Rescue teams keep asking us for something they can send into a damaged building before their own people go in. I'd like you to design a tracked disaster response robot with an arm, driven by camera over a radio link. It has to open doors, turn valves and look into gaps. We'd build about five a year. We're a small prototype machine shop, so no moulds or dies, and no special machine for any one part.

It has to get through a gap 600 mm wide and 650 mm high with the arm stowed, turn round on a landing 1 m square, and climb stairs up to 45 degrees with 200 mm risers. It will also fall off 150 mm steps, and that mustn't wreck a drive. 3 km/h on the flat is plenty. The hand should reach 1.5 m above the floor, carry 1.5 kg at full stretch, open to 80 mm and squeeze with 40 N. Two people have to carry the robot, so aim for 40 kg.

Give it 24 V class electrics and an hour's work per charge at 200 W average. The batteries must come out by hand, in the field, with the tracks on. Expect dust, rain and grit, from -5 to 45 °C. I want a stop button on the robot and a radio stop as well, and after a stop it must not roll back down the stairs.

The designer's answer:

**1. What the stairs and the arm ask for**

I expect 46 kg, which is over the target, so I size the drives for 47.5 kg with payload. On a 45 degree stair each track must give 47.5 × 9.81 × sin 45° × 0.0637 / 2 = 10.5 N m at the drum, plus friction. The arm's payload alone asks 1.5 × 9.81 × 1.50 = 22 N m at the shoulder.

**2. Bridging the stair, yet turning on the landing**

At 45 degrees with 200 mm risers, the step edges lie 283 mm apart. Plain tracks with 540 mm between axles sometimes rest on a single edge. Fixed tracks of 930 mm always bridge three, but they sweep a circle of about 1.15 m, so the landing rules them out. I choose 540 mm main tracks with a tracked flipper of 195 mm at each corner. Laid flat, they give 930 mm between the end axles. Raised, the robot turns within about 0.9 m, the hand's cable loop included. A raised flipper also puts its tip axle up to 273 mm high, above the first riser.

**3. Flipper drives inside the drums**

Standing on all four flippers takes 47.5 × 9.81 / 4 × 0.195 = 23 N m each. A 120 W motor with a size 20 strain wave set of 160:1 gives 40 N m rated and 92 N m peak.

Four such drives, each 70 mm across and about 100 mm long, would leave little room in the hull for batteries and drivers, and still need shafts through the drums. So each sits inside a hollow aluminium stub, and the track drum runs round that stub on a 6815 and a 6808 bearing. Belt pull goes into the stub and never reaches the reducer.

**4. Falling off a step**

The reducer survives 147 N m in a shock. Between shaft and flipper I put a tolerance-ring clutch that slips at 110 N m, above the drive's peak and below that limit. A 150 mm fall brings 47.5 × 9.81 × 0.15 = 70 J. Shared by four clutches, on which the weight keeps pressing with 23 N m each, that is 70 / (4 × (110 - 23)) = 0.20 rad, or 11.5 degrees of slip. The price is that the flipper's zero must then be set again on level ground.

**5. Driving the tracks and keeping the belts on**

The drum's inside is taken, so the 330 W gearmotor lies beside it at 99 mm centres and drives a 72-tooth gear through a 60-tooth pinion. That makes 15 × 72/60, less losses, 17.5 N m rated and 57 N m peak. The gears run in a closed, greased case.

The belts are T10, 150 mm wide, with a welded cleat every 40 mm. At peak the belt pull is 57 / 0.0637 = 895 N, so I tension each run to 460 N. The two together exceed the pull, and the slack run stays just taut. Each front stub slides 2 mm back and 3 mm forward, worked by screws behind the nose cover. Acetal strips on floor and lid carry the belts' teeth and guide their inner edges.

**6. A hull between the belt runs**

Two 6 mm spine plates tie the stubs together. Floor, lid and side frames make a pod on each side for batteries and drivers. A hatch in each side frame opens between the belt runs, so a pack slides out sideways with the track on.

**7. An arm that folds over the hull**

A single 1.5 m link could not be stowed on a robot that must turn in 1 m. Two links of 590 and 605 mm fold over each other and, with wrist and hand, put the middle of the finger pads 1.50 m from the shoulder.

Stretched, I estimate 50 N m from the arm's own mass, so 72 N m with payload. One 40 N m servo is too weak there. Geared 64:26 it gives 96 N m after losses, and the same servo then also serves turret and elbow. The elbow carries about 32 N m of its 40, and the wrist pitch about 5 of its 8. A crossed-roller ring under the turret takes the tilting moment, so the turret servo only turns.

The shoulder pinion pushes on one link plate while its servo reacts on the other. A length of 100 × 50 × 6 tube joins the plates and stops them turning against each other.

**8. A hand with parallel fingers**

Fingers on parallel links open from 0 to 100 mm. A small servo drives two meshed cranks at 2:1, which gives 6.5 N m. At the weakest position that is 6.5 / 2 / 0.062 = 52 N a finger. The pads toe in by 1 degree, so that their tips meet first.

**9. Supply, stopping and cables**

- Two 22.2 V, 7 Ah packs hold 311 Wh. All peaks together are 2 × 51 + 4 × 17 + 35 = 205 A, and the packs give 240 A for 10 s.
- Button and radio stop lie in series. Either drops the contactor and a wired enable line, which cuts torque and closes the power-off brakes. The gripper has no brake and goes slack, which drops its load. It needs a spring that keeps the fingers shut on 1.5 kg, yet lets a hand pull them open: at a friction of 0.5 that is 1.5 × 9.81 / (2 × 0.5) = 15 N a finger. How a spring holds this from 0 to 100 mm, where it is anchored beside the cranks, and what force the servo keeps for opening have still to be worked out; the model has no such spring.
- The arm's bus and network cables run outside the joints. From the lid they stand in one bow and wind on a spool under the turret, which is why it turns ±170 degrees and not endlessly.

**Making, at five a year**

- *Laser-cut and bent sheet:* floor, lid, nose covers.
- *Laser-cut plate, then jig-drilled:* frames, link plates, flipper plates (7075 for these).
- *Turned:* stubs, and drums from bought toothed bar, which saves cutting 40 teeth each.
- *Milled:* pedestal and shoulder cheeks, with mating seats cut in one clamping.
- *Sawn bar and tube:* strips, the hatches' posts, the link's tube before milling.
- *Printed PA12:* gear cases, battery trays, camera holders.
- *Hobbed steel:* track and shoulder gears in 42CrMo4, gripper gears in case-hardened 16MnCr5.
- *Bought:* motors, reducers, servos, belts, bearings, electronics.

**Assembly and service**

1. Tie the spine plates, stand them on the floor, and fit track drives, electronics and trays.
2. Add side frames, tail deck, lid and strips.
3. Build each flipper drive into its stub on the bench, and bolt the stubs on from outside.
4. Slide on drums, then belts with the front stubs back. Fit caps and tension from the nose.
5. Fit clutches and flippers, then pedestal and turret, then the nose covers, then the arm from the shoulder outward.
6. Strap in the batteries, hang the doors, and test the stop chain with the tracks lifted.

The controller board comes out from below with the belts on. The lid needs them off, which makes deep repairs slow.

**Check against the brief**

- *Gap 600 × 650 mm:* met, 502 mm over the flipper hubs' screws and 588 mm at the fingertips with the hand shut.
- *1 m landing:* met, about 0.9 m with flippers raised. Skidding round at a friction of 1 asks 466 × 0.54 / 4 / 0.222 × 0.0637 = 18 N m a track, just over the rated 17.5 but far under the peak of 57.
- *45 degree stairs:* torque met, 10.5 N m plus friction against 17.5. Grip and balance to be tested.
- *150 mm fall:* to be tested. A landing on one flipper slips its clutch much further. One on the tracks bypasses the clutches, so the load on the drums' bearings and stubs must be worked out first.
- *3 km/h:* met, 17.1 rad/s × 0.0637 m = 1.09 m/s, or 3.9 km/h.
- *1.5 m high:* met, 1.74 m.
- *1.5 kg at full stretch:* joint torques are sufficient on estimated masses. Tipping is to be tested: sideways, the arm pulls about 60 N m over the track's edge against about 70 N m from the hull. On slopes beyond about 30 degrees the turret cannot swing the stretched arm. So the controller board carries a tilt sensor, and its program limits the reach by turret angle and slope: reckoned with 1.5 kg in the hand, the arm's pull over the edge stays under two thirds of the hull's, which is 47 N m sideways on the level. Full stretch is kept for straight ahead, over flippers laid flat, where 72 - 9.3 × 9.81 × 0.19 = 55 N m stand against 38 × 9.81 × 0.465 = 173 N m. Sideways, full stretch is missed: is straight ahead enough for you, or must the stance grow wider?
- *Hand, 80 mm and 40 N:* met, 100 mm and 52 N.
- *40 kg:* missed. My estimate is 46 kg, still to be weighed. Four separate flipper drives are the main reason. A question for you: is 23 kg a bearer acceptable, or shall the arm come off as a load of its own, at the price of a quick joint and plugs?
- *24 V class, one hour at 200 W:* met with new, warm packs, 311 / 200 = 1.56 h. Aged and at -5 °C they must still give 64% of their charge, which is to be tested.
- *Batteries by hand:* met, with the flippers swung clear of the doors: a 144 mm pack passes the 155 mm between the catch posts.
- *Dust, rain, -5 to 45 °C:* the drum bearings' fits are chosen for -10 to 50 °C. Seals and electronics to be tested, once the closed hull's heat at 45 °C is reckoned and rainproof units are chosen for everything outside the hull.
- *Stop, and hold on stairs:* both stops and the brakes are there. Holding torque to be tested: each track motor's brake needs 10.5 × 60/72 / 32 = 0.27 N m, and its size isn't set yet. Keeping a load in the hand after a stop is missed, for want of the gripper's spring.
- *Doors, valves, gaps, by radio:* not shown. The wrist turns with 8 N m, and the head has a 22 mm camera with a lamp. Which handle and valve torques do you meet? Radio range indoors is to be tested.
- *No moulds, dies or special machines:* met by the processes listed above, if the gears' hobbing and the welding of the belts' cleats are bought in.

design.py (build123d, millimetres) builds the pieces and their assembly, and ends with product, the parts list, where each made piece names the folder of its shop programs. Part 1 of 5:

FILE: design.py
from collections import defaultdict
from functools import cache
from math import acos, asin, atan2, copysign, cos, degrees, hypot, pi, radians, sin, tan

from build123d import *


# ---------------------------------------------------------------- screws and fits
# Screws are stainless A4-80, the flexsplines' and circular splines' are black, class 12.9; those in metal go in with medium thread locker. 42CrMo4 is bought quenched and tempered.
PITCH = {2.5: 0.45, 3: 0.5, 4: 0.7, 5: 0.8, 6: 1.0}
CLEARANCE = {2.5: 2.9, 3: 3.4, 4: 4.5, 5: 5.5, 6: 6.6}
COUNTERBORE = {3: 6.5, 4: 8.0, 5: 10.0}
SINK = 2.24                     # countersink across, in screw diameters (ISO 10642)
SLIP = 0.1                      # a spigot is so much under its bore
LEAD_IN = 0.5
SEAT_GRIP, PLASTIC_GRIP, PIN_GRIP = 0.01, 0.08, 0.02      # interference of a bearing in metal and in acetal, and of a pin
DRUM_GRIP, CAP_GRIP = 0.04, 0.02      # of the drum's two C4 bearings: still tight in aluminium at 50 C, and still free at -10 C
SEAT_PLAY = 0.02                # a seat is so much under a ring that stands still and slides on
DOWEL_D, CLINCH_HOLE = 4, 4.2   # ISO 2338 pins; self-clinching nuts M3
DOWEL_L, SHORT_DOWEL_D, SHORT_DOWEL_L = 20, 3, 8
SPRING_PIN_WALL, SPRING_PIN_SLOT = 0.6, 0.3      # ISO 8752, as large as the short dowel when fitted
FOAM_T, FOAM_FITTED, FOAM_WIPE = 1.5, 1, 0.3      # closed-cell EPDM seals: free, squeezed, and how far an edge presses into a wall
TAPE_W, TAPE_T = 6, 2           # foam tape round the turret's servo

# ---------------------------------------------------------------- belts and pulleys (T10)
AXLE_X = 270
BELT_PITCH = 10
PULLEY_TEETH, TIP_TEETH = 40, 42
PITCH_R = PULLEY_TEETH * BELT_PITCH / (2 * pi)
TIP_PITCH_R = TIP_TEETH * BELT_PITCH / (2 * pi)
PULLEY_R = 62.7
CORD = PITCH_R - PULLEY_R       # from the belt's land to its cords
BELT_BACK, TOOTH_H, TOOTH_ROOT, TOOTH_TIP = 2, 2.5, 5.2, 3.4
SPACE_W, SPACE_DEPTH, SPACE_FLANK = 3.6, 2.7, 25      # a pulley's tooth space at its floor (T10, ISO 17396)
MAIN_W, MAIN_Y, FLIPPER_W = 150, 36, 25
CLEAT_PITCH = 4 * BELT_PITCH    # each cleat is welded over a tooth, where the belt does not bend
CLEAT_H, CLEAT_BASE, CLEAT_TOP = 13, 13, 3.5
CLEAT_LAND, CLEAT_RELIEF = 9, 0.6      # only the land is welded, so that the belt bends under the foot
NOTCH_AT, NOTCH_W, NOTCH_H = 26, 10, 7
AXLE_Z = PULLEY_R + BELT_BACK + CLEAT_H
SLACKEN, TIGHTEN = 2, 3         # each front stub slides so far back and forward

# ---------------------------------------------------------------- chassis; heights count from the axles
BODY_X, BODY_H = 205, 54
SPINE_Y, FRAME_Y, FRAME_T = 34, 184, 6
SPINE_SCREW_Y, FRAME_SCREW_Y = SPINE_Y - FRAME_T / 2, FRAME_Y - FRAME_T / 2
NOSE_FLAT = BODY_H * tan(radians(22.5))
FLOOR_T, LID_T, NOSE_T, TAIL_T, TAIL_W = 3, 1.5, 1.5, 4, 71
LIP_X, LIP_L, LIP_RISE = 208, 16, 30      # the floor's ends are turned up over the belts
HULL_SCREWS_X, STRIP_SCREWS_X = (-150, -30, 30, 150), (-175, -60, 60, 175)
TIE_D, TIE_R, TIE_ANGLES = 12, 47, (-49, 49)
CLAMP_R, CLAMP_ANGLES, CLAMP_SLOT, CLAMP_WASHER = 46, (-30, 30, -73, 73), 5.6, (11, 5.3, 1.2)      # a front stub's bolts and their spring washers
TENSION_BAR_X, TENSION_BAR_T, TENSION_BAR_H, TENSION_BAR_SCREW_Z = 46, 8, 30, 11
TENSION_BLOCK_T, PULL_Z, PUSH_Z = 10, 4, -4
BELLY_SIZE, BELLY_OPENING, BELLY_SCREWS = (140, 52), (118, 42), (65, 18)
SADDLE_X, SADDLE_L, SADDLE_SCREW_X = 240, 86, 33      # the pedestal in front and the tail deck behind
SEAM = 0.3                      # between floor, lid, saddles and nose covers; these and the hull's screwed joints take non-setting sealant
LID_X = SADDLE_X - SADDLE_L / 2 - SEAM
NOSE_SCREW_X, NOSE_SCREW_Z = 225, 16
SPINE_WINDOWS, SPINE_WINDOW_H = ((-108, 30), (45, 188)), 74
HATCH_X, HATCH_LOW, HATCH_HIGH = 168, -38, 46
SLIDE_L, SLIDE_W, SLIDE_T, SLIDE_RAMP, SLIDE_WEAR = 392, 12, 3, 30, 0.5
LID_SLIDES_Y, FLOOR_SLIDES_Y = (84,), (84, 132)      # beside those on the side frames
GUIDE_W, GUIDE_T, GUIDE_RAMP = 9, 12, 45
SILL_L, SILL_H, SILL_T, SILL_SCREWS_X = 194, 10, 3, (-78, 0, 78)
DOOR_X, DOOR_H, DOOR_T, DOOR_Z, DOOR_GAP = 170.5, 96, 2, 6, 0.4
HINGE_STRIP_W, HINGE_Z, HINGE_L, HINGE_HOLE_X, HINGE_HOLE_Z, HINGE_T = 12, 16.5, 26, 6.5, 7, 1.2
LATCH_Z, LATCH_HOLES_X, KEEPER_X, KEEPER_HOLE_Z, LATCH_T = 32, (16, 32), 17, 3.5, 1.5
DOOR_SWING, LATCH_SWING = 120, 150
HINGE_STRIP_SCREWS = [(5, z) for z in (-34, 34)]
CATCH_X, CATCH_Z, CATCH_POST, CATCH_POST_HOLE = 85, 1.5, (15, 104, 5), 48.5      # a magnetic catch behind the middle of each leaf
MAGNET, MAGNET_HOLE, MAGNET_HEADS, STRIKE_T = (13.5, 50, 5), 20, 0.5, 2
ROLLER_AT, ROLLER_D, ROLLER_T, ROLLER_BUSH_L = (194, -43), 40, 4, 8
GLANDS, GLAND_D, GLAND_H = ((120, -12), (165, 0)), 12, 18      # for the computer's link and the arm's bus
GROMMET_AT, GROMMET_D, GROMMET_LEAD_R, GROMMET_LEADS = (-140, 0), 22, 5.5, (3, 3, 4, 3, 4)
LID_CLAMP, CLAMP_TAB, CLAMP_TAB_T = (140, 12), 9, 2.5
DECK_X, DECK_L, DECK_W, DECK_T, DECK_POST_H = -15, 190, 224, 3, 35
DECK_POSTS = [(x, y) for x in (-85, 55) for y in (-17, 17)]
DECK_WINDOWS = ((-10, -46, 104, 104), (-10, 60, 64, 44))      # under the router and the stop receiver
STOP_X, STOP_SIDE, STOP_WALL, STOP_H, STOP_LEG_H, STOP_BASE_T, STOP_TOP_T = -287, 75, 3, 65, 25, 4, 3
STOP_LEGS = [(x, y) for x in (-257, -274) for y in (-17, 17)]
STOP_TIE_AT, STOP_BUTTON_AT, TOGGLE_AT = 30.4, (-8, -6), (24, 2)
STOP_WINDOW_W, STOP_WINDOW_H = 34, 52
REAR_CAMERA, LENS_Z, LENS_HOLE = ("Rear camera", -21, 0, 90), 13, 18      # looks out of the stop box's back
RADIO_X, RADIO_POST_H, RADIO_POSTS = -199, 80, [(x, y) for x in (-192, -170) for y in (-17, 17)]
ALARM_AT = (-222, -14)
EAR, EAR_T = 9, 3               # mounting ears of the bought electronic units
BOARD_T, BOARD_LIFT = 1.6, 7
CONTROLLER_AT, CONTROLLER_SIZE = (0, 0), (110, 40)
POWER_AT, POWER_SIZE = (156, 137), (76, 72)
BOARD_HOLE_EDGE = 4
TILT_SENSOR = (9, 8, 3)         # in the middle of the controller board
BATTERY_L, BATTERY_W, BATTERY_H, BATTERY_Y = 144, 70, 56, 143
TRAY_H, TRAY_WALL, TRAY_RIM, TRAY_SCREWS = 17, 3, 14, [(x, y) for x in (-55, 55) for y in (-26, 26)]
STRAP_W, STRAP_T = 20, 1.2
# bought units: length, width, height, and where they stand
UNITS = {"Track driver": (62, 54, 24), "Flipper driver": (46, 44, 18), "Computer": (104, 76, 42), "Converter": (46, 50, 24),
         "Contactor": (40, 44, 52), "Fuse block": (60, 52, 34), "Router": (128, 120, 26), "Stop receiver": (80, 56, 22),
         "Voltage alarm": (18, 14, 40), "Satellite receiver": (30, 46, 30), "Network switch": (50, 48, 38), "Video encoder": (54, 44, 32),
         "Gas sensor": (34, 28, 24), "Servo hub": (44, 42, 30), "Rear camera": (30, 24, 22), "Pack diode": (40, 22, 18), "Brake chopper": (64, 44, 26)}
SOCKET, SOCKET_H, SOCKET_Z, SOCKET_PITCH, END_SOCKET_PITCH = 9, 4, 14, (12, 15), 20
# their sockets: columns and rows on the top, or how many on the back, front, near and far face
TOP_SOCKETS = {"Track driver": (2, 3), "Flipper driver": (2, 3), "Computer": (1, 3), "Converter": (3, 1), "Contactor": (1, 2), "Fuse block": (4, 3), "Voltage alarm": (1, 1),
               "Pack diode": (2, 1), "Brake chopper": (1, 1)}
SIDE_SOCKETS = {"Router": (5, 1, 0, 0), "Stop receiver": (2, 0, 0, 0), "Satellite receiver": (0, 1, 0, 0), "Rear camera": (0, 0, 1, 0), "Network switch": (2, 0, 0, 1),
                "Video encoder": (0, 2, 0, 1), "Gas sensor": (0, 0, 0, 1), "Servo hub": (2, 2, 0, 0)}
# the boards' plugs, from each board's middle
CONTROLLER_PLUGS = {"Supply": (-33, 14), "Left bus": (38, 15), "Right bus": (38, -14), "Arm bus": (46, 5), "Computer": (46, -4)}
POWER_PLUGS = {"Battery": (-22, -25), "Converter": (22, -25), "Contactor": (-30, 10), "Controller": (26, -2), "Receiver": (28, 8), "Alarm": (22, 31), "Button": (-12, 31), "Switch": (-23, 31),
               "Left enable": (-32.5, -12), "Right enable": (-32.5, -20)}
FLOOR_UNITS = [*[("Track driver", -70, 72 * s, 0) for s in (-1, 1)], *[("Flipper driver", x, 72 * s, 0) for s in (-1, 1) for x in (5, 75)],
               ("Computer", 157, -108, 90), ("Converter", -112, -139, 90), ("Contactor", -112, 139, 90), ("Fuse block", 156, 70, 0),
               *[("Pack diode", 97, BATTERY_Y * s, 90) for s in (-1, 1)], ("Brake chopper", -150, 0, 0)]
DECK_UNITS = [("Router", -10, -46, 0), ("Stop receiver", -10, 60, 0)]

# ---------------------------------------------------------------- corner; stations count outward from the robot's middle
STUB_FLANGE_D, STUB_FLANGE_T, STUB_SCREW_R, STUB_PILOT_D, STUB_PILOT_L = 104, 6, 45, 75, 3
INNER_BEARING, INNER_BEARING_Y = (75, 95, 10), 63.5      # 6815
OUTER_BEARING, OUTER_BEARING_Y = (40, 52, 7), 181        # 6808
ROOT_BEARING, ROOT_BEARING_Y = (35, 47, 7), 153          # 6807
SHAFT_BEARING, SHAFT_BEARING_Y = (20, 32, 7), 195        # 6804
TIP_BEARING, ELBOW_BEARING, PINION_BEARING = (10, 22, 6), (15, 24, 5), (15, 28, 7)      # 6900, 6802, F6902
SHOULDER_BEARING, BEARING_FLANGE_D, BEARING_FLANGE_T = (20, 42, 12), 30.2, 1.5          # 6004; the F6902's flange
NOSE_Y, CAN_Y, SEAL_Y, SEAL_T, SEAL_D = 208, 156, 203, 4, 24
CIRCLIP_D, CIRCLIP_T = 37.5, 1.75                        # DIN 471 for a 40 mm shaft
# Strain wave component set, size 20: circular spline, flexspline cup with its boss, wave generator on an Oldham hub
REDUCER_D, REDUCER_Y, REDUCER_L, REDUCER_SCREW_R, REDUCER_RATIO = 70, 129, 7.5, 31, 160
CUP_D, CUP_L, CUP_BOSS_D, CUP_BOSS_T, CUP_PILOT_D, CUP_SCREW_R, CUP_DOWEL_R, WAVE_HUB_L = 50.6, 21.5, 32, 3, 16, 12, 13.5, 12
ADAPTER_L, ADAPTER_T, MOTOR_D, MOTOR_L, MOTOR_SCREW_R, MOTOR_PILOT_D, MOTOR_SHAFT_D = 18, 5, 50, 64, 17, 22, 8
SHAFT_Y, SQUARE, SHAFT_BORE, SHAFT_END_D, END_PLAY = REDUCER_Y + CUP_L, 14, (13, 56), 12, 0.1
# Slip clutch between shaft and flipper: a tolerance ring 35 x 20 gives way at 110 N m, over the drive's peak and under the reducer's shock limit
CLUTCH_D, CLUTCH_W, CLUTCH_T, CLUTCH_LAND, CLUTCH_WALL, CLUTCH_DOWEL_R, CLUTCH_DOWEL_L = 35, 20, 1, 2, 3, 10, 10
DRUM_Y, DRUM_TEETH_Y, DRUM_END_Y, DRUM_BORE, DRUM_SCREW_R = 53.5, 61, 186.5, 100, 54
DRUM_NECK_R, DRUM_NECK_BORE, DRUM_HOLLOW_R, DRUM_HOLLOW_Y, DRUM_RIM = 56, 82, 58, 75, 9
FELT_Y, FELT_W, FELT_T, FELT_R = 56.5, 3, 4, 53.2        # in a groove of the drum's neck; the gear case squeezes it to 3.3
GEAR_MODULE, GEAR_T, BACKLASH = 1.5, 12, 0.12
TRACK_GEAR_TEETH, TRACK_PINION_TEETH, GEAR_BORE, GEAR_SCREW_R, GEAR_PILOT_D, GEAR_PILOT_L, GEAR_HEADS = 72, 60, 79, 45, 100, 2, 5.5
PINION_HUB_D, PINION_HUB_L, PINION_NOSE_L, PINION_HOLE_R, PINION_HOLE_D, PINION_RIM_D, PINION_RECESS = 26, 3, 2, 26.5, 22, 77, 4
TRACK_CENTRES = GEAR_MODULE * (TRACK_GEAR_TEETH + TRACK_PINION_TEETH) / 2
POST_R, POST_ANGLES, POST_D, POST_L, MOTOR_PLATE_T = 55, (-54, 0, 54), 10, 22, 4
GEARMOTOR_D, GEARMOTOR_L, GEARMOTOR_SCREW_R, GEARMOTOR_PILOT_D, GEARMOTOR_SHAFT_D, KEY = 60, 116, 24, 32, 14, 5
CAP_R, CAP_T, CAP_SPIGOT_L, CAP_BOSS_L, HUB_D, HUB_BORE, HUB_SCREW_R, HUB_HOLE_D = 66, 3, 2, 8, 72, 49, 31, 7.5
DISC_Y, DISC_R, DISC_T, RING_W, RING_BORE = 209, 67, 2, 26, 106
PEG_R, PEG_D, PEG_PLACES = 57, 3.6, 32                   # every eighth place takes a screw
PEG_HOLE = 3.8                                           # in the discs, with room for the acetal ring to grow
WINDOW_APEX, WINDOW_BASE, WINDOW_HALF = 20, 48, 17
PLATE_Y, PLATE_T, STRIP_Y, STRIP_W, STRIP_T = 240, 4, 205, 34, 3
FLIPPER_L, TENSION_TRAVEL, SHIM_T = 195, 3, 0.8
PLATE_OUTLINE = ((-24, 0, 14), (12, -61, 2), (178, -66, 2), (223, 0, 18), (178, 66, 2), (12, 61, 2))      # x, y, corner radius
FLIPPER_HUB_D, FLIPPER_HUB_SCREW_R, HUB_CAP_T = 33, 12, 2
HUB_WASHER, TIP_WASHER = (16, 6.4, 1.6), (12, 5.3, 1)
SPACERS_X, SPACER_D, SIGHT_HOLE_X = (76, 111), 12, 25
RAIL_X, RAIL_L, RAIL_H, RAIL_W, RAIL_HOLES = 95, 100, 10, 28, (-44, 0, 44)
RAIL_POCKET_D, RAIL_POCKET_DEPTH, RAIL_POCKET_PITCH = 7, 25, 9
RAIL_RAMP_H = 3                                          # on both sides of each end, at the slide strips' angle
TIP_R, TIP_W, TIP_FLANGE_T, DISH_R, DISH_HUB_R, DISH_DEPTH, DISH_FILLET = 72, 30, 2, 58, 17, 12.5, 4
RIM_STEP_R, RIM_STEP, STRIP_CHAMFER = 64, 1, 9
BELT_SLOPE = degrees(asin((TIP_PITCH_R - PITCH_R) / FLIPPER_L))
# name, end, side, the flipper's angle from straight ahead, the root disc's angle
CORNERS = (("front right", 1, -1, 22.5, 27), ("front left", 1, 1, 22.5, 27), ("rear right", -1, -1, 163.5, 51), ("rear left", -1, 1, 175.5, 45))

# ---------------------------------------------------------------- arm
BIG, BIG_L, BIG_HORN_D, HORN_T, BIG_HORN_R = 54, 136, 34, 3, 12.5     # large servo: square, length (126, and 10 for its brake), horn
BIG_FACE_HOLE, BIG_BACK_HOLES, BIG_SIDE_HOLES = 22, (10, 22.5), (12, 25)
BIG_PILOT_D, BIG_PILOT_L, BIG_SOCKETS_Z = 46, 2, -92
HORN_PIN_R, HORN_PIN_L = 11, 5                                        # the horn's two drive pins
PEDESTAL_W, PEDESTAL_H, PEDESTAL_WINDOW, PEDESTAL_WINDOW_Z = 70, 50, (42, 24), 21
RING_Z, TURRET_SERVO_Z, SERVO_POCKET, SERVO_POCKET_R = 47, 35, 57, 5.5      # the ring's seat and the servo's face, over the spine
RING_D, RING_SPLIT_D, RING_ID, RING_T, RING_OUTER_R, RING_INNER_R = 80, 50, 25, 12, 34, 18.5      # crossed-roller ring with level faces
RING_GAP, COLLAR_D, COLLAR_Z = 1, 83, 40                              # under its inner and over its outer ring; the pedestal's collar round it
SPOOL_D, SPOOL_CORE_D, SPOOL_BORE, SPOOL_HOLE_D, SPOOL_T, SPOOL_CHANNEL = 105, 89, 85, 20, 1.5, 13
TURRET_Z, TURRET_HEADS = RING_Z + RING_T + RING_GAP + SPOOL_T, 3
TURRET_T, TURRET_W, TURRET_TAIL, SHOULDER_X, SHOULDER_H = 10, 117, 50, 36, 32
CHEEK_Y, CHEEK_T, CHEEK_R, CHEEK_FRONT, CHEEK_SCREWS_X, CHEEK_DOWELS_X = 59, 12, 37, 20, (-30, -14, 14), (-22, 3)
BEARING_PROUD = 2               # the shoulder's bearings stand out of the cheeks; the far one centres the wheel
WHEEL_TEETH, PINION_TEETH, WHEEL_BOSS, WHEEL_BORE, WHEEL_SCREW_R, WHEEL_WEB, WHEEL_RIM_R = 64, 26, 3, 48, 31, 8, 41
SHOULDER_CENTRES = GEAR_MODULE * (WHEEL_TEETH + PINION_TEETH) / 2
LINK_L, LINK_H, LINK_T, LINK_Y, LINK_END, LINK_CHAMFER = 590, 64, 4, 80, 27, 16
JOINT_HUB_D, JOINT_SCREW_R = 46, 17.5
ELBOW_HORN_TURN = 22.5          # the horn's screws lie between the hub's screws and its dowels
WEB_X, WEB_L, WEB_H, WEB_T, WEB_RIM, WEB_HOLES = 166, 100, 50, 6, 13, (-40, -20, 0, 20, 40)
WEB_CHORD, WEB_BRACE, WEB_STRUT, WEB_FILLET = 7, 9, 5, 3.5           # the bars that the link web's windows leave
ELBOW_WEB, ELBOW_WEB_HOLES, ELBOW_WEB_BAR = (520, -22), (-10, 10), (-43, -23)
GUARD_LUGS = ((52, -24), (52, 24))
LINK_RISE, FOREARM_DROP, HEAD_LEAN, HEAD_ROLL = 11.6, 2.9, 4, -22
FOREARM_L, FOREARM_W, FOREARM_T, FOREARM_TAPER, FOREARM_NOSE_R = 605, 76, 4, 545, 17
ROOF_L, ROOF_RUN_OUT = 120, 25                                        # the forearm's top is as wide as the elbow's servo so far
RIB_L, RIB_T, RIB_Y, RIBS_X, RIB_HOLES = 80, 6, 33, (105, 318, 455), (-30, 30)
SIDE_BLOCK_X, SIDE_BLOCK_L, SIDE_BLOCK_HOLES = 130, 60, (-22, 22)
FOREARM_UNITS = [("Network switch", 190, 2, 0), ("Video encoder", 267, 2, 0), ("Gas sensor", 368, 2, 0), ("Servo hub", 507, 2, 0)]
POST_CAMERA_X, POST_CAMERA, SLEEVE_H, SLEEVE_WALL, SLEEVE_FLOOR = 21, (30, 40, 148), 68, 2.5, 5
SLEEVE_TOE, SLEEVE_HEEL, SLEEVE_SCREWS = 18, 11, [(x, y) for x in (-23, 28) for y in (-14, 14)]
POST_SOCKET_Z, POST_PLUG_HOLE = 28, 17                                # passes an RJ45 plug
CLIP_H, LINK_CLIPS, FOREARM_LANE, FOREARM_CLIPS_X = 6, ((265, 2), (400, 2)), -26.5, (228, 310, 400)
ROUTER_CLIP, CAMERA_CLIP = (-4, -46), (455, 22)
HARNESS_Y = 22                                                        # the bus and the network pass the shoulder side by side
RAMP_X, RAMP_SLOPE, RAMP_CLAMP = -36, 25, (-9, 4.5)                   # on the turret's tail their clamps aim them down at the spool
BOW_BACK, BOW_LOW, BOW_HIGH, BOW_Y = 76, 100, 160, 3                  # their bow between lid and turret
YAW_BACK, YAW_FRONT, YAW_W, SMALL_HORN_D, SMALL_HORN_R = 42, 16, 34, 26, 9
YAW_HOLES = [(x, z) for x in (-28, -2) for z in (-13, 13)]
SMALL, SMALL_L, SMALL_SIDE_HOLES = 42, 76, (13, 13)      # wrist servo: square and length
WRIST_L, WRIST_T, WRIST_Y = 56, 3, SMALL_L / 2 + HORN_T
ROLL_Z = 63                                              # from the pitch axis to the roll servo's middle
FLANGE_Z = ROLL_Z + SMALL_L / 2 + HORN_T
HEAD_PLATE_W, HEAD_PLATE_TOP, HEAD_PLATE_T = 40, 96, 4
BRACKET_WALL, BRACKET_HEEL, COLLAR_LUG = 6, 56, 8
BRACKET_Z, BRACKET_T, TUBE_CAMERA, TUBE_CAMERA_AT, THERMAL_CAMERA, THERMAL_AT = 93, 8, (22, 87), (-68, -16), (22, 22, 36), (-82, 16)
# gripper; heights count from the flange
GRIP_W, GRIP_L, GRIP_H, GRIP_FLOOR, GRIP_WALL, GRIP_SIDE_T = 34, 94, 49, 5, 6, 3
GRIP_SCREWS = [(y, z) for y in (-44, 44) for z in (8, 42)]
GRIP_MODULE, CRANK_TEETH, GRIP_PINION_TEETH, GRIP_GEAR_T, GRIP_GEAR_X = 1, 34, 17, 5, 11.5
GRIP_JOURNAL_D, GRIP_BUSH_D, GRIP_BUSH_L = 10, 12, 4                  # the pinion runs in a bush in the side and in a bronze cage behind it
CAGE_T, CAGE_FLOOR, CAGE_POCKET_D, CAGE_HOLE_R, CAGE_GEAR_GAP = 7.8, 2, 20.5, 13.5, 0.7
CAGE_OUTLINE = ((-16.5, -13, 3), (12.5, -13, 3), (12.5, 13, 3), (-16.5, 13, 3))
CRANK, INNER_PIVOT, GRIP_LINK_L, GRIP_OPEN = (17, 42.5), (8, 67), 62, 36
GRIP_SERVO_Z, GRIP_SERVO, GRIP_CABLE_AT, GRIP_CABLE_D = 19.5, (26, 46, 28), (-29.5, 15.5), 18
GRIP_SERVO_Y = CRANK[0] + ((GRIP_MODULE * (CRANK_TEETH + GRIP_PINION_TEETH) / 2) ** 2 - (CRANK[1] - GRIP_SERVO_Z) ** 2) ** 0.5
GRIP_SERVO_HOLES = [(y, z) for y in (-28, 4) for z in (-8, 8)]
OUTER_LINK_X, OUTER_LINK_T, OUTER_LINK_R, OUTER_LINK_KNEE = 22, 3, 6, (30, 7)
PIN_D, JOURNAL_D, CRANK_D, CRANK_SQUARE, CROSS_PIN_X = 5, 8, 10, 5, 8
FINGER_T, FINGER_LOW, FINGER_H, FINGER_HOLES, PAD_T = 10, 6, 28, (11, 20), 2
TOE_IN = 1                      # degrees: the pads meet at their tips, and lie flat once the pins' play is taken up
BUSH_D, BUSH_L, INNER_LINK_W, INNER_LINK_T, INNER_EYE_R = 7, 8, GRIP_W - 0.6, 5, 5.5

UP, DOWN = Vector(0, 0, 1), Vector(0, 0, -1)
ALONG, ACROSS = Vector(1, 0, 0), Vector(0, 1, 0)
ON_FLOOR = (Align.CENTER, Align.CENTER, Align.MIN)
HANGING = (Align.CENTER, Align.CENTER, Align.MAX)


# ================================================================ features
def polar(r, angle, centre=(0, 0)):
    return (centre[0] + r * cos(radians(angle)), centre[1] + r * sin(radians(angle)))


def pattern(r, count, start=0, centre=(0, 0)):
    return [polar(r, start + 360 * k / count, centre) for k in range(count)]


def grid(x, y):
    return [(i * x, j * y) for i in (-1, 1) for j in (-1, 1)]


def on(z, points):
    return [(x, y, z) for x, y in points]


def mouths(points, way):
    return [Location(Plane(origin=p, z_dir=way)) for p in points]


def drilled(points, d, depth, way=UP):
    """Holes that open toward way."""
    with Locations(*mouths(points, way)):
        Cylinder(d / 2, depth, align=HANGING, mode=Mode.SUBTRACT)


def tapped(points, m, depth, way=UP):
    """Blind threads, drilled three pitches deeper."""
    drilled(points, m, depth, way)
    drilled(points, m - PITCH[m], depth + 3 * PITCH[m], way)


def lead_in(points, d, way=UP, size=LEAD_IN):
    with Locations(*mouths(points, way)):
        Cone(d / 2, d / 2 + size, size, align=HANGING, mode=Mode.SUBTRACT)


def countersunk(points, m, depth, way=UP, under=0):
    """For a head that lies so far under the face."""
    drilled(points, CLEARANCE[m], depth, way)
    lead_in(points, CLEARANCE[m], way, (SINK * m - CLEARANCE[m]) / 2 + under)


def counterbored(points, m, depth, head, way=UP):
    drilled(points, CLEARANCE[m], depth, way)
    drilled(points, COUNTERBORE[m], head, way)


def broken(profile):
    """A profile of (r, z) or (r, z, chamfer), with its chamfers drawn out."""
    points = []
    for before, corner, after in zip(profile[-1:] + profile[:-1], profile, profile[1:] + profile[:1]):
        here = Vector(corner[:2])
        ends = [here + (Vector(other[:2]) - here).normalized() * corner[2] for other in (before, after)] if len(corner) > 2 else [here]
        points += [(round(p.X, 4), round(p.Y, 4)) for p in ends]
    return points


def section(profile):
    """The half section of a round piece, for a revolve about Z."""
    with BuildSketch(Plane.XZ) as half:
        Polygon(*broken(profile), align=None)
    return half.sketch


def outline(corners):
    """A polygon of (x, y, corner radius)."""
    with BuildSketch() as shape:
        Polygon(*[c[:2] for c in corners], align=None)
        for x, y, radius in corners:
            if radius:
                fillet(shape.vertices().sort_by_distance((x, y, 0))[0], radius)
    return Sketch([f if f.normal_at().Z > 0 else -f for f in shape.faces()])


def hull(*circles):
    """The outline round circles (x, y, r), given anticlockwise."""
    normals = [degrees(atan2(b[1] - a[1], b[0] - a[0]) - acos((a[2] - b[2]) / hypot(b[0] - a[0], b[1] - a[1]))) for a, b in zip(circles, circles[1:] + circles[:1])]
    with BuildSketch() as shape:
        with BuildLine():
            for k, (a, b) in enumerate(zip(circles, circles[1:] + circles[:1])):
                start, turn = normals[k - 1], (normals[k] - normals[k - 1]) % 360
                ThreePointArc(*[polar(a[2], start + turn * f, a) for f in (0, 0.5, 1)])
                Line(polar(a[2], normals[k], a), polar(b[2], normals[k], b))
        make_face()
    return shape.sketch


def tip_radius(module, teeth):
    return module * (teeth + 2) / 2


def root_radius(module, teeth):
    return module * (teeth / 2 - 1.25)


def gear_outline(module, teeth, pressure_angle=20):
    """Involute teeth as a hob leaves them; one tooth lies on +X."""
    pitch, root, tip = module * teeth / 2, root_radius(module, teeth), tip_radius(module, teeth)
    base, thickness = pitch * cos(radians(pressure_angle)), module * pi / 2 - BACKLASH
    involute = lambda r: tan(acos(base / r)) - acos(base / r)
    half = lambda r: degrees(thickness / (2 * pitch) + involute(pitch) - involute(r))
    low, edges = max(root, base), []
    for a in (360 * k / teeth for k in range(teeth)):
        for hand in (-1, 1):
            edges.append(Edge.make_three_point_arc(*[polar(r, a + hand * half(r)) for r in (low, (low + tip) / 2, tip)]))
            if low > root:
                edges.append(Edge.make_line(polar(root, a + hand * half(low)), polar(low, a + hand * half(low))))
        edges.append(Edge.make_three_point_arc(*[polar(tip, a + f * half(tip)) for f in (-1, 0, 1)]))
        edges.append(Edge.make_three_point_arc(*[polar(root, a + b) for b in (half(low), 180 / teeth, 360 / teeth - half(low))]))
    return Wire(edges)


def toothed(blank, module, teeth, z, width):
    """A turned blank with spur teeth from z upward."""
    root = root_radius(module, teeth)
    revolve(section([(min(r, root - 0.2), *rest) for r, *rest in blank]), Axis.Z)
    extrude(Pos(0, 0, z) * Face(gear_outline(module, teeth), [Wire.make_circle(root - 0.4)]), width, dir=UP)


def meshing(angle, teeth, toward, other_teeth):
    """The angle of a gear that lies in the direction toward from a gear at angle."""
    return toward + 180 + (180 - (angle - toward) * teeth) / other_teeth


def belt_length(centres, far_r):
    slope = asin((far_r - PITCH_R) / centres)
    return 2 * centres * cos(slope) + PITCH_R * (pi - 2 * slope) + far_r * (pi + 2 * slope)


def on_belt(centres, far_r, s, out=0):
    """A point out from the cords of a belt round (0, 0) and (centres, 0), s along from behind the first pulley; the angle of its normal; whether it is on a pulley."""
    slope, whole = asin((far_r - PITCH_R) / centres), belt_length(centres, far_r)
    s = (s + whole / 2) % whole - whole / 2
    hand, s = (1 if s >= 0 else -1), abs(s)
    wrap, run = PITCH_R * (pi / 2 - slope), centres * cos(slope)
    if s <= wrap:
        angle = 180 - degrees(s / PITCH_R)
        x, y = polar(PITCH_R + out, angle)
    elif s <= wrap + run:
        angle = 90 + degrees(slope)
        x, y = polar(s - wrap, degrees(slope), polar(PITCH_R + out, angle))
    else:
        angle = 90 + degrees(slope - (s - wrap - run) / far_r)
        x, y = polar(far_r + out, angle, (centres, 0))
    return (x, hand * y), hand * angle, not wrap + CLEAT_LAND / 2 < s < wrap + run - CLEAT_LAND / 2


def belt(centres, far_r, width, first_tooth):
    teeth = round(belt_length(centres, far_r) / BELT_PITCH)
    step = belt_length(centres, far_r) / teeth
    tooth = ((-TOOTH_ROOT / 2, 0), (-TOOTH_TIP / 2, TOOTH_H), (TOOTH_TIP / 2, TOOTH_H), (TOOTH_ROOT / 2, 0))
    with BuildPart() as part:
        extrude(hull((0, 0, PITCH_R - CORD + BELT_BACK), (centres, 0, far_r - CORD + BELT_BACK)), width)
        inside = [(*on_belt(centres, far_r, first_tooth - k * step - s, -CORD - h)[0], 0) for k in range(teeth) for s, h in tooth]
        extrude(outline(inside), width, mode=Mode.SUBTRACT)
    return part.part


def tooth_space(height):
    """The corners of a pulley's tooth space on +X, with its flanks drawn so high."""
    floor, mouth = PULLEY_R - SPACE_DEPTH, SPACE_W / 2 + height * tan(radians(SPACE_FLANK))
    return [(floor + height, -mouth), (floor, -SPACE_W / 2), (floor, SPACE_W / 2), (floor + height, mouth)]


def tooth_spaces(length):
    with BuildSketch() as spaces:
        with PolarLocations(0, PULLEY_TEETH):
            add(outline(on(0, tooth_space(SPACE_DEPTH + 1))))
    extrude(spaces.sketch, length, mode=Mode.SUBTRACT)


def ears(name, x=0, y=0, turn=0):
    """The two screw holes of a bought unit."""
    return [polar(UNITS[name][0] / 2 + EAR / 2, turn + a, (x, y)) for a in (0, 180)]


def board_holes(size, at=(0, 0)):
    return [(at[0] + x, at[1] + y) for x, y in grid(size[0] / 2 - BOARD_HOLE_EDGE, size[1] / 2 - BOARD_HOLE_EDGE)]


def rows(xs, *ys):
    """Rows of screws along both sides of the hull."""
    return [(x, side * y) for y in ys for side in (-1, 1) for x in xs]


def bent_section(path, thickness, radius):
    """A sheet's section: path is its inner face, which turns left at each bend."""
    points = [Vector(p) for p in path]
    normals = [(b - a).normalized().cross(UP) for a, b in zip(points, points[1:])]
    mitres = [normals[0], *[(a + b) / (1 + a.dot(b)) for a, b in zip(normals, normals[1:])], normals[-1]]
    face = lambda t: [((p + n * t).X, (p + n * t).Y, (radius + t) * (0 < k < len(path) - 1)) for k, (p, n) in enumerate(zip(points, mitres))]
    return outline(face(thickness) + face(0)[::-1])


# ================================================================ chassis
POSTS = [polar(POST_R, a) for a in POST_ANGLES]
TRAY_HOLES = [(x, side * BATTERY_Y + y) for side in (-1, 1) for x, y in TRAY_SCREWS]
HORN_PINS = pattern(HORN_PIN_R, 2, 45)
SADDLE_SCREWS, STOP_TIES = grid(SADDLE_SCREW_X, SPINE_SCREW_Y), grid(STOP_TIE_AT, STOP_TIE_AT)
HINGE_HOLES_Z = [z + dz for z in (-HINGE_Z, HINGE_Z) for dz in (-HINGE_HOLE_Z, HINGE_HOLE_Z)]
DOOR_NUTS = [(DOOR_X - HINGE_HOLE_X, z) for z in HINGE_HOLES_Z] + [(x, -LATCH_Z) for x in LATCH_HOLES_X] + [(KEEPER_X, LATCH_Z + z) for z in (-KEEPER_HOLE_Z, KEEPER_HOLE_Z)]
LID_FLAPS = {1: (PEDESTAL_W / 2 + 0.5, FRAME_Y - FRAME_T - 0.5), -1: (SPINE_Y + POST_L + MOTOR_PLATE_T + 1, FRAME_Y - FRAME_T - 0.5)}
NOSE_PATH = ((BODY_X + SEAM - AXLE_X, -BODY_H), (NOSE_FLAT, -BODY_H), (BODY_H, -NOSE_FLAT), (BODY_H, NOSE_FLAT), (NOSE_FLAT, BODY_H), (SADDLE_X + SADDLE_L / 2 + SEAM - AXLE_X, BODY_H))
FLAP_WALLS = {1: SPINE_Y, -1: SPINE_Y + POST_L + MOTOR_PLATE_T}
HULL_SCREWS = rows(HULL_SCREWS_X, SPINE_SCREW_Y, FRAME_SCREW_Y)
LID_NUTS = rows(STRIP_SCREWS_X, *LID_SLIDES_Y) + [(LID_CLAMP[0], LID_CLAMP[1] - CLAMP_TAB)]
SPINE_GAP = 2 * (SPINE_Y - FRAME_T)
CLAMP_BOLTS = [polar(CLAMP_R, a) for a in CLAMP_ANGLES]
TIES = [polar(TIE_R * end, a, (end * AXLE_X, 0)) for end in (-1, 1) for a in TIE_ANGLES]
SPINE_SCREWS = TIES + [(AXLE_X + TENSION_BAR_X, side * TENSION_BAR_SCREW_Z) for side in (-1, 1)]
PULL_SCREWS = (TENSION_BLOCK_T / 2, SPINE_GAP - TENSION_BLOCK_T / 2)      # along the tension bar
TENSION_FACE = TENSION_BAR_X - TENSION_BAR_T / 2 - TIGHTEN - 1
CATCH_POST_SCREWS, MAGNET_SCREWS = ([(0, side * y) for side in (-1, 1)] for y in (CATCH_POST_HOLE, MAGNET_HOLE))
GROMMET_HOLES = pattern(GROMMET_LEAD_R, len(GROMMET_LEADS), 292)[::-1]


@cache
def make_floor():
    lip = bent_section(((BODY_X - FLOOR_T, FLOOR_T), (LIP_X, FLOOR_T), polar(LIP_L, LIP_RISE, (LIP_X, FLOOR_T))), FLOOR_T, FLOOR_T)
    with BuildPart() as part:
        with BuildSketch():
            RectangleRounded(2 * BODY_X, 2 * (FRAME_Y + SILL_T), 2)
            RectangleRounded(*BELLY_OPENING, 2, mode=Mode.SUBTRACT)
        extrude(amount=FLOOR_T)
        for turn in (0, 180):
            for y in (FRAME_Y, -MAIN_Y):
                extrude(Rot(0, 0, turn) * (Plane.XZ.offset(-y) * lip), FRAME_Y - MAIN_Y)
        drilled(on(FLOOR_T, HULL_SCREWS + rows(STRIP_SCREWS_X, SPINE_SCREW_Y, FRAME_SCREW_Y)), CLEARANCE[3], FLOOR_T)
        threads = rows(STRIP_SCREWS_X, *FLOOR_SLIDES_Y) + TRAY_HOLES + [p for unit in FLOOR_UNITS for p in ears(*unit)] + grid(*BELLY_SCREWS) + board_holes(POWER_SIZE, POWER_AT)
        drilled(on(FLOOR_T, threads), 3, FLOOR_T)
    return part.part


@cache
def make_belly_plate():
    """Carries the controller board, which comes out with it between the belts."""
    with BuildPart() as part:
        with BuildSketch():
            RectangleRounded(*BELLY_SIZE, 3)
        extrude(amount=FLOOR_T)
        countersunk(on(0, grid(*BELLY_SCREWS)), 3, FLOOR_T, DOWN)
        drilled(on(FLOOR_T, board_holes(CONTROLLER_SIZE, CONTROLLER_AT)), 3, FLOOR_T)
    return part.part


@cache
def make_belly_gasket():
    with BuildPart() as part:
        with BuildSketch():
            RectangleRounded(*BELLY_SIZE, 3)
            RectangleRounded(*BELLY_OPENING, 2, mode=Mode.SUBTRACT)
        extrude(amount=FOAM_T)
        drilled(on(FOAM_T, grid(*BELLY_SCREWS)), CLEARANCE[3], FOAM_T)
    return part.part


@cache
def make_lid():
    """Roof of both pods and of the spine; four flaps close the pods' ends, and two tabs beside the tail deck lap the gear cases' walls."""
    deck, flap_y, root = TAIL_W / 2 + SEAM, LID_FLAPS[-1][0], BODY_X - 2 * LID_T
    tab = ((LID_X, deck), (BODY_X, deck), (BODY_X, flap_y - LID_T), (root, flap_y - LID_T), (root, flap_y), (LID_X, flap_y))
    with BuildPart() as part:
        Box(2 * LID_X, 2 * FRAME_Y, LID_T, align=ON_FLOOR)
        for side in (-1, 1):
            extrude(outline([(-x, side * y, 0) for x, y in tab]), LID_T)
        for end, (inner, outer) in LID_FLAPS.items():
            flap = bent_section(((BODY_X - LID_T, 0.5 - 2 * BODY_H), (BODY_X - LID_T, 0), (LID_X, 0)), LID_T, LID_T)
            for y in (outer, -inner):
                extrude(Rot(0, 0, 90 - 90 * end) * (Plane.XZ.offset(-y) * flap), outer - inner)
        drilled(on(LID_T, HULL_SCREWS + rows(STRIP_SCREWS_X, SPINE_SCREW_Y, FRAME_SCREW_Y)), CLEARANCE[3], LID_T)
        drilled(on(LID_T, LID_NUTS), CLINCH_HOLE, LID_T)
        drilled(on(LID_T, [*DECK_POSTS, *RADIO_POSTS]), CLEARANCE[4], LID_T)
        drilled(on(LID_T, GLANDS), GLAND_D + 0.2, LID_T)
        drilled(on(LID_T, [GROMMET_AT]), GROMMET_D, LID_T)
    return part.part


def flap_seal(end):
    """Behind a flap of the lid; its edges press on the floor and on the walls at both sides."""
    width, height, rim = FRAME_Y - FRAME_T - FLAP_WALLS[end] + 2 * FOAM_WIPE, 2 * BODY_H - LID_T + FOAM_WIPE, 10
    with BuildPart() as part:
        with BuildSketch():
            Rectangle(width, height, align=(Align.CENTER, Align.MIN))
            with Locations((0, height / 2)):
                RectangleRounded(width - 2 * rim, height - 2 * rim, 4, mode=Mode.SUBTRACT)
        extrude(amount=FOAM_T)
    return part.part


@cache
def make_front_flap_seal():
    return flap_seal(1)


@cache
def make_rear_flap_seal():
    return flap_seal(-1)


def slots(points, width, thickness, back=SLACKEN):
    """Along the travel of a front stub."""
    with BuildSketch() as plan:
        with Locations(*[(AXLE_X + x + (TIGHTEN - back) / 2, y) for x, y in points]):
            SlotCenterToCenter(TIGHTEN + back, width)
    extrude(plan.sketch, thickness, mode=Mode.SUBTRACT)


def spine_plate(face):
    """Carries a fixed rear stub and a sliding front one, on the face at that z."""
    nose = [(AXLE_X + x, z, 3) for x, z in NOSE_PATH[1:5]]
    with BuildPart() as part:
        extrude(outline(nose + [(-x, -z, r) for x, z, r in nose]), FRAME_T)
        with BuildSketch():
            for start, end in SPINE_WINDOWS:
                with Locations(((start + end) / 2, 0)):
                    RectangleRounded(end - start, SPINE_WINDOW_H, 12)
        extrude(amount=FRAME_T, mode=Mode.SUBTRACT)
        drilled([(-AXLE_X, 0, FRAME_T)], STUB_PILOT_D, FRAME_T)
        drilled(on(FRAME_T, pattern(STUB_SCREW_R, 6, 0, (-AXLE_X, 0))), 4, FRAME_T)
        slots([(0, 0)], STUB_PILOT_D, FRAME_T)
        slots(CLAMP_BOLTS[:2], CLAMP_SLOT, FRAME_T, 2 * CLAMP_SLOT)
        slots(CLAMP_BOLTS[2:], CLAMP_SLOT, FRAME_T)
        countersunk(on(face, SPINE_SCREWS), 4, FRAME_T, UP if face else DOWN)
        for end in (-1, 1):
            tapped([(end * SADDLE_X + x, BODY_H, FRAME_T / 2) for x in (-SADDLE_SCREW_X, SADDLE_SCREW_X)], 4, 11, ACROSS)
            tapped([(end * NOSE_SCREW_X, -BODY_H, FRAME_T / 2)], 3, 8, -ACROSS)
            tapped([(end * (AXLE_X + BODY_H), NOSE_SCREW_Z, FRAME_T / 2)], 3, 8, ALONG * end)
            tapped([(x, end * BODY_H, FRAME_T / 2) for x in HULL_SCREWS_X + STRIP_SCREWS_X], 3, 9.5, ACROSS * end)
        drilled([(TRACK_CENTRES - AXLE_X + x, y, FRAME_T) for x, y in POSTS], 5, FRAME_T)
    return part.part


@cache
def make_left_spine_plate():
    return spine_plate(0)


@cache
def make_right_spine_plate():
    return spine_plate(FRAME_T)


def rod(d, length, bore=0, edge=0.3):
    return [(bore / 2, 0), (d / 2, 0, edge), (d / 2, length, edge), (bore / 2, length)]


SPINE_TIE = rod(TIE_D, SPINE_GAP)


@cache
def make_spine_tie():
    """Joins the spine's plates behind the stubs, so that the belts' pull and the ground's push cancel across the spine."""
    return pillar(SPINE_TIE, 4, 11)


@cache
def make_tension_bar():
    """Across the spine's nose; at each of its ends one screw draws a front stub forward, and a set screw pushes it back or locks it."""
    with BuildPart() as part:
        Box(TENSION_BAR_T, TENSION_BAR_H, SPINE_GAP, align=ON_FLOOR)
        for z, way in ((0, DOWN), (SPINE_GAP, UP)):
            tapped([(0, side * TENSION_BAR_SCREW_Z, z) for side in (-1, 1)], 4, 11, way)
        drilled([(TENSION_BAR_T / 2, PULL_Z, z) for z in PULL_SCREWS], CLEARANCE[5], TENSION_BAR_T, ALONG)
        drilled([(TENSION_BAR_T / 2, PUSH_Z, z) for z in PULL_SCREWS], 5, TENSION_BAR_T, ALONG)
    return part.part


@cache
def make_tension_block():
    """Nut plate of a front stub. The four bolts are set once, from outside, to 2.5 kN each on spring washers, so that stub and block are a greased slide
    without play on the spine's plate. Each belt is then drawn to 460 N a run, and locked, from the nose."""
    fork, tip, back, ear = TENSION_BAR_H / 2 + 1, 45.5, TENSION_FACE - 11, 6
    (tie_x, tie_y), room = polar(TIE_R, TIE_ANGLES[1]), TIE_D / 2 + 1
    (bolt_x, bolt_y), notch = CLAMP_BOLTS[-1], tie_x - room - TIGHTEN
    side = [(TENSION_FACE, fork, 1.5), (tip, fork, 2), (tip, tie_y - room, 4), (notch, tie_y - room, room), (notch, bolt_y + ear, 4),
            (bolt_x - ear, bolt_y + ear, 4), (bolt_x - ear, back, 8), (back, 9, 4)]
    with BuildPart() as part:
        extrude(outline(side + [(x, -y, r) for x, y, r in side[::-1]]), TENSION_BLOCK_T)
        drilled(on(TENSION_BLOCK_T, CLAMP_BOLTS), 5, TENSION_BLOCK_T)
        drilled([(TENSION_FACE, PULL_Z, TENSION_BLOCK_T / 2)], 5, TENSION_FACE - back, ALONG)
    return part.part


@cache
def make_side_frame():
    edge = HULL_SCREWS_X + STRIP_SCREWS_X
    with BuildPart() as part:
        with BuildSketch():
            RectangleRounded(2 * BODY_X, 2 * BODY_H, 3)
            with Locations((0, (HATCH_LOW + HATCH_HIGH) / 2)):
                RectangleRounded(2 * HATCH_X, HATCH_HIGH - HATCH_LOW, 4, mode=Mode.SUBTRACT)
        extrude(amount=FRAME_T)
        drilled([(x, BODY_H, FRAME_T / 2) for x in edge if abs(x) < HATCH_X], 3, BODY_H - HATCH_HIGH, ACROSS)
        tapped([(x, BODY_H, FRAME_T / 2) for x in edge if abs(x) > HATCH_X], 3, 9.5, ACROSS)
        tapped([(x, -BODY_H, FRAME_T / 2) for x in edge], 3, 8, -ACROSS)
        drilled([(x, SILL_H / 2 - BODY_H, FRAME_T) for x in SILL_SCREWS_X], 3, FRAME_T)
        for end in (-1, 1):
            drilled([(end * (DOOR_X + HINGE_HOLE_X), DOOR_Z + z, FRAME_T) for z in HINGE_HOLES_Z], 3, FRAME_T)
            drilled([(end * (DOOR_X + x), DOOR_Z + z, FRAME_T) for x, z in HINGE_STRIP_SCREWS], 3, FRAME_T)
            drilled([(end * CATCH_X, CATCH_Z + z, FRAME_T) for _, z in CATCH_POST_SCREWS], 3, FRAME_T)
            drilled([(end * ROLLER_AT[0], ROLLER_AT[1], FRAME_T)], 4, FRAME_T)
    return part.part

@cache
def make_catch_post():
    """Across the hatch, beside the battery. Its magnet holds a leaf on its seal with 15 N m, against the foam's 6 N m; the latches draw the seam shut."""
    with BuildPart() as part:
        Box(*CATCH_POST, align=ON_FLOOR)
        drilled(on(CATCH_POST[2], CATCH_POST_SCREWS), CLEARANCE[3], CATCH_POST[2])
        drilled(on(CATCH_POST[2], MAGNET_SCREWS), 3, CATCH_POST[2])
    return part.part


@cache
def make_sill():
    """Keeps stones off the doors' lower edge."""
    with BuildPart() as part:
        Box(SILL_L, SILL_H, SILL_T, align=ON_FLOOR)
        drilled([(x, 0, SILL_T) for x in SILL_SCREWS_X], CLEARANCE[3], SILL_T)
    return part.part


@cache
def make_nose_cover():
    with BuildPart() as part:
        extrude(Plane.XZ * bent_section(NOSE_PATH, NOSE_T, NOSE_T), SPINE_Y, both=True)
        for y in (-SPINE_SCREW_Y, SPINE_SCREW_Y):
            drilled([(NOSE_SCREW_X - AXLE_X, y, -BODY_H)], CLEARANCE[3], NOSE_T)
            drilled([(BODY_H, y, NOSE_SCREW_Z)], CLEARANCE[3], NOSE_T, -ALONG)
    return part.part


@cache
def make_tail_deck():
    with BuildPart() as part:
        with BuildSketch():
            RectangleRounded(SADDLE_L, TAIL_W, 2)
        extrude(amount=TAIL_T)
        drilled(on(TAIL_T, SADDLE_SCREWS + [(x + SADDLE_X, y) for x, y in STOP_LEGS]), CLEARANCE[4], TAIL_T)
        drilled(on(TAIL_T, ears("Voltage alarm", ALARM_AT[0] + SADDLE_X, ALARM_AT[1])), 3, TAIL_T)
    return part.part


def strip(width, thickness, ramp, wear=0):
    """Ramped at both ends; its plain holes clear the heads of the hull's screws."""
    foot, top = SLIDE_L / 2, SLIDE_L / 2 - thickness / tan(radians(ramp))
    with BuildPart() as part:
        extrude(Plane.XZ * outline([(-foot, 0, 0), (foot, 0, 0), (top, thickness, 0), (-top, thickness, 0)]), width / 2, both=True)
        countersunk([(x, 0, thickness) for x in STRIP_SCREWS_X], 3, thickness, under=wear)
        drilled([(x, 0, thickness) for x in HULL_SCREWS_X], COUNTERBORE[3], thickness)
    return part.part


@cache
def make_slide_strip():
    """The belt's teeth slide on it."""
    return strip(SLIDE_W, SLIDE_T, SLIDE_RAMP, SLIDE_WEAR)


@cache
def make_guide_strip():
    """Guides the belt's inner edge."""
    return strip(GUIDE_W, GUIDE_T, GUIDE_RAMP)


@cache
def make_door():
    """One leaf, from the seam at x = 0 to the hinges."""
    with BuildPart() as part:
        with BuildSketch():
            with Locations((DOOR_X / 2, 0)):
                RectangleRounded(DOOR_X - DOOR_GAP, DOOR_H, 1)
        extrude(amount=DOOR_T)
        drilled(on(DOOR_T, DOOR_NUTS), CLINCH_HOLE, DOOR_T)
    return part.part


@cache
def make_door_seal():
    """Lies on the side frame, and butts on the other leaf's at the seam."""
    start, end, seam_rim, hinge_rim, rim = -0.1, DOOR_X - 0.5, 5, 12, 8
    with BuildPart() as part:
        with BuildSketch():
            with Locations((start, 0)):
                Rectangle(end - start, DOOR_H - 1, align=(Align.MIN, Align.CENTER))
            with Locations((seam_rim, 0)):
                RectangleRounded(end - seam_rim - hinge_rim, DOOR_H - 1 - 2 * rim, 2, align=(Align.MIN, Align.CENTER), mode=Mode.SUBTRACT)
        extrude(amount=FOAM_T)
        drilled(on(FOAM_T, DOOR_NUTS[:len(HINGE_HOLES_Z)]), 6.6, FOAM_T)
    return part.part


@cache
def make_hinge_strip():
    h, t = DOOR_H / 2, FOAM_FITTED + DOOR_T
    with BuildPart() as part:
        extrude(outline([(DOOR_GAP / 2, -h, 0), (5, -h, 1), (HINGE_STRIP_W, 16 - h, 1), (HINGE_STRIP_W, h - 16, 1), (5, h, 1), (DOOR_GAP / 2, h, 0)]), t)
        drilled(on(t, [(HINGE_HOLE_X, z) for z in HINGE_HOLES_Z] + HINGE_STRIP_SCREWS), CLEARANCE[3], t)
    return part.part


GUIDE_ROLLER = [(4, 0, 0.3), (ROLLER_D / 2, 0, 1), (ROLLER_D / 2, ROLLER_T, 1), (4, ROLLER_T, 0.3)]
ROLLER_BUSH = [(2.25, 0), (6, 0, 0.3), (6, 3.8), (3.95, 3.8), (3.95, ROLLER_BUSH_L, 0.3), (2.25, ROLLER_BUSH_L)]


def turned(profile):
    with BuildPart() as part:
        revolve(section(profile), Axis.Z)
    return part.part


@cache
def make_guide_roller():
    """Its face stops the belt's outer edge."""
    return turned(GUIDE_ROLLER)


@cache
def make_roller_bush():
    return turned(ROLLER_BUSH)


@cache
def make_scraper():
    with BuildPart() as part:
        extrude(outline([(-17, -17, 3), (31, -3, 3), (8, 24, 5), (-17, 0, 3)]), DOOR_T)
        drilled([(0, 0, DOOR_T)], CLEARANCE[4], DOOR_T)
        drilled(on(DOOR_T, [(-9, -11), (3, -7.5), (15, -4), (-9, 2.5), (-1, 10)]), 2, DOOR_T)
        with BuildSketch():
            with Locations((11, 8)):
                SlotOverall(14, 5, rotation=-50)
        extrude(amount=DOOR_T, mode=Mode.SUBTRACT)
    return part.part


@cache
def make_battery_tray():
    """Lifts the pack to the hatch's sill; open toward +y."""
    length, width = BATTERY_L + 1 + 2 * TRAY_WALL, BATTERY_W - 2
    with BuildPart() as part:
        Box(length, width, TRAY_H, align=ON_FLOOR)
        Box(length - 2 * TRAY_WALL, width - 2 * TRAY_WALL, TRAY_H - TRAY_WALL, align=ON_FLOOR, mode=Mode.SUBTRACT)
        with Locations(*TRAY_SCREWS):
            Cylinder(5, TRAY_H, align=ON_FLOOR)
        with Locations((0, 0, TRAY_H)):
            with GridLocations(length - TRAY_WALL, 0, 2, 1):
                Box(TRAY_WALL, width, TRAY_RIM, align=ON_FLOOR)
        with Locations((0, -width / 2, 0)):
            Box(length, TRAY_WALL, TRAY_H + TRAY_RIM, align=(Align.CENTER, Align.MAX, Align.MIN))
        Box(length, STRAP_W + 2, TRAY_H - TRAY_WALL, align=ON_FLOOR, mode=Mode.SUBTRACT)
        with GridLocations(length - TRAY_WALL, 0, 2, 1):
            Box(TRAY_WALL + 1, STRAP_W + 2, TRAY_H + TRAY_RIM, align=ON_FLOOR, mode=Mode.SUBTRACT)
        counterbored(on(TRAY_H, TRAY_SCREWS), 3, TRAY_H, TRAY_H - TRAY_WALL)
    return part.part


@cache
def make_deck():
    with BuildPart() as part:
        with BuildSketch():
            RectangleRounded(DECK_L, DECK_W, 3)
            for x, y, *size in DECK_WINDOWS:
                with Locations((x - DECK_X, y)):
                    RectangleRounded(*size, 6, mode=Mode.SUBTRACT)
        extrude(amount=DECK_T)
        countersunk([(x - DECK_X, y, DECK_T) for x, y in DECK_POSTS], 4, DECK_T)
        drilled([(x - DECK_X, y, DECK_T) for unit in DECK_UNITS for x, y in ears(*unit)], 3, DECK_T)
    return part.part


@cache
def make_stop_base():
    with BuildPart() as part:
        with BuildSketch():
            RectangleRounded(STOP_SIDE + 3, STOP_SIDE + 3, 2)
        extrude(amount=STOP_BASE_T)
        drilled(on(STOP_BASE_T, [*STOP_TIES, *[(x - STOP_X, y) for x, y in STOP_LEGS]]), CLEARANCE[4], STOP_BASE_T)
        drilled(on(STOP_BASE_T, ears(*REAR_CAMERA)), 3, STOP_BASE_T)
    return part.part


@cache
def make_stop_box():
    """A length of square tube; its leads leave by the window in front."""
    with BuildPart() as part:
        Box(STOP_SIDE, STOP_SIDE, STOP_H, align=ON_FLOOR)
        Box(STOP_SIDE - 2 * STOP_WALL, STOP_SIDE - 2 * STOP_WALL, STOP_H, align=ON_FLOOR, mode=Mode.SUBTRACT)
        with BuildSketch(Plane.YZ.offset(STOP_SIDE / 2)):
            with Locations((0, STOP_H / 2)):
                RectangleRounded(STOP_WINDOW_W, STOP_WINDOW_H, 4)
        extrude(amount=-STOP_WALL, mode=Mode.SUBTRACT)
        drilled([(-STOP_SIDE / 2, 0, LENS_Z)], LENS_HOLE, STOP_WALL, -ALONG)
    return part.part


@cache
def make_stop_top():
    with BuildPart() as part:
        with BuildSketch():
            RectangleRounded(STOP_SIDE, STOP_SIDE, 1)
        extrude(amount=STOP_TOP_T)
        countersunk(on(STOP_TOP_T, STOP_TIES), 4, STOP_TOP_T)
        drilled(on(STOP_TOP_T, [STOP_BUTTON_AT]), 22.3, STOP_TOP_T)      # IEC 60947-5-1, 22 mm
        drilled(on(STOP_TOP_T, [TOGGLE_AT]), 6.4, STOP_TOP_T)
    return part.part


def bare_board(size):
    with BuildPart() as part:
        with BuildSketch():
            RectangleRounded(*size, 2)
        extrude(amount=BOARD_T)
        drilled(on(BOARD_T, board_holes(size)), 3.2, BOARD_T)
    return part.part


@cache
def make_controller_board():
    return bare_board(CONTROLLER_SIZE)


@cache
def make_power_board():
    return bare_board(POWER_SIZE)


# ================================================================ corner
def stations(origin, profile):
    """A profile drawn in stations, moved to the piece's own origin."""
    return [(r, y - origin, *rest) for r, y, *rest in profile]


REDUCER_END, ADAPTER_Y, ROOT_BEARING_END = REDUCER_Y + REDUCER_L, REDUCER_Y - ADAPTER_L, ROOT_BEARING_Y + ROOT_BEARING[2]
ROOT_SEAT_END, STUB_FLOOR_Y, CIRCLIP_Y = ROOT_BEARING_END + 3, ROOT_BEARING_END + 4, OUTER_BEARING_Y + OUTER_BEARING[2]
HUB_Y, SQUARE_Y, SLEEVE_Y = DRUM_END_Y + CAP_T, NOSE_Y + 4, SHAFT_BEARING_Y + SHAFT_BEARING[2]
GEAR_Y, SHAFT_END_Y = DRUM_Y - GEAR_T, PLATE_Y + PLATE_T + HUB_CAP_T + END_PLAY
CLUTCH_Y, SHAFT_END_HOLE = NOSE_Y + 1, SHAFT_END_D + 0.5
CLUTCH_END_Y, LAND_R, CLUTCH_SEAT_R = CLUTCH_Y + CLUTCH_W + 2 * CLUTCH_LAND, (CLUTCH_D - SLIP) / 2, CLUTCH_D / 2 - CLUTCH_T
SQUARE_L = SHAFT_END_Y - SQUARE_Y + 1
INNER_SEAT_R, OUTER_SEAT_R, ROOT_SEAT_R = (INNER_BEARING[0] + SEAT_GRIP) / 2, (OUTER_BEARING[0] - SEAT_PLAY) / 2, (ROOT_BEARING[0] + SEAT_GRIP) / 2
SHAFT_SEAT_R, DRUM_SEAT_R, CAP_SEAT_R = (SHAFT_BEARING[0] + SEAT_GRIP) / 2, (INNER_BEARING[1] - DRUM_GRIP) / 2, (OUTER_BEARING[1] - CAP_GRIP) / 2
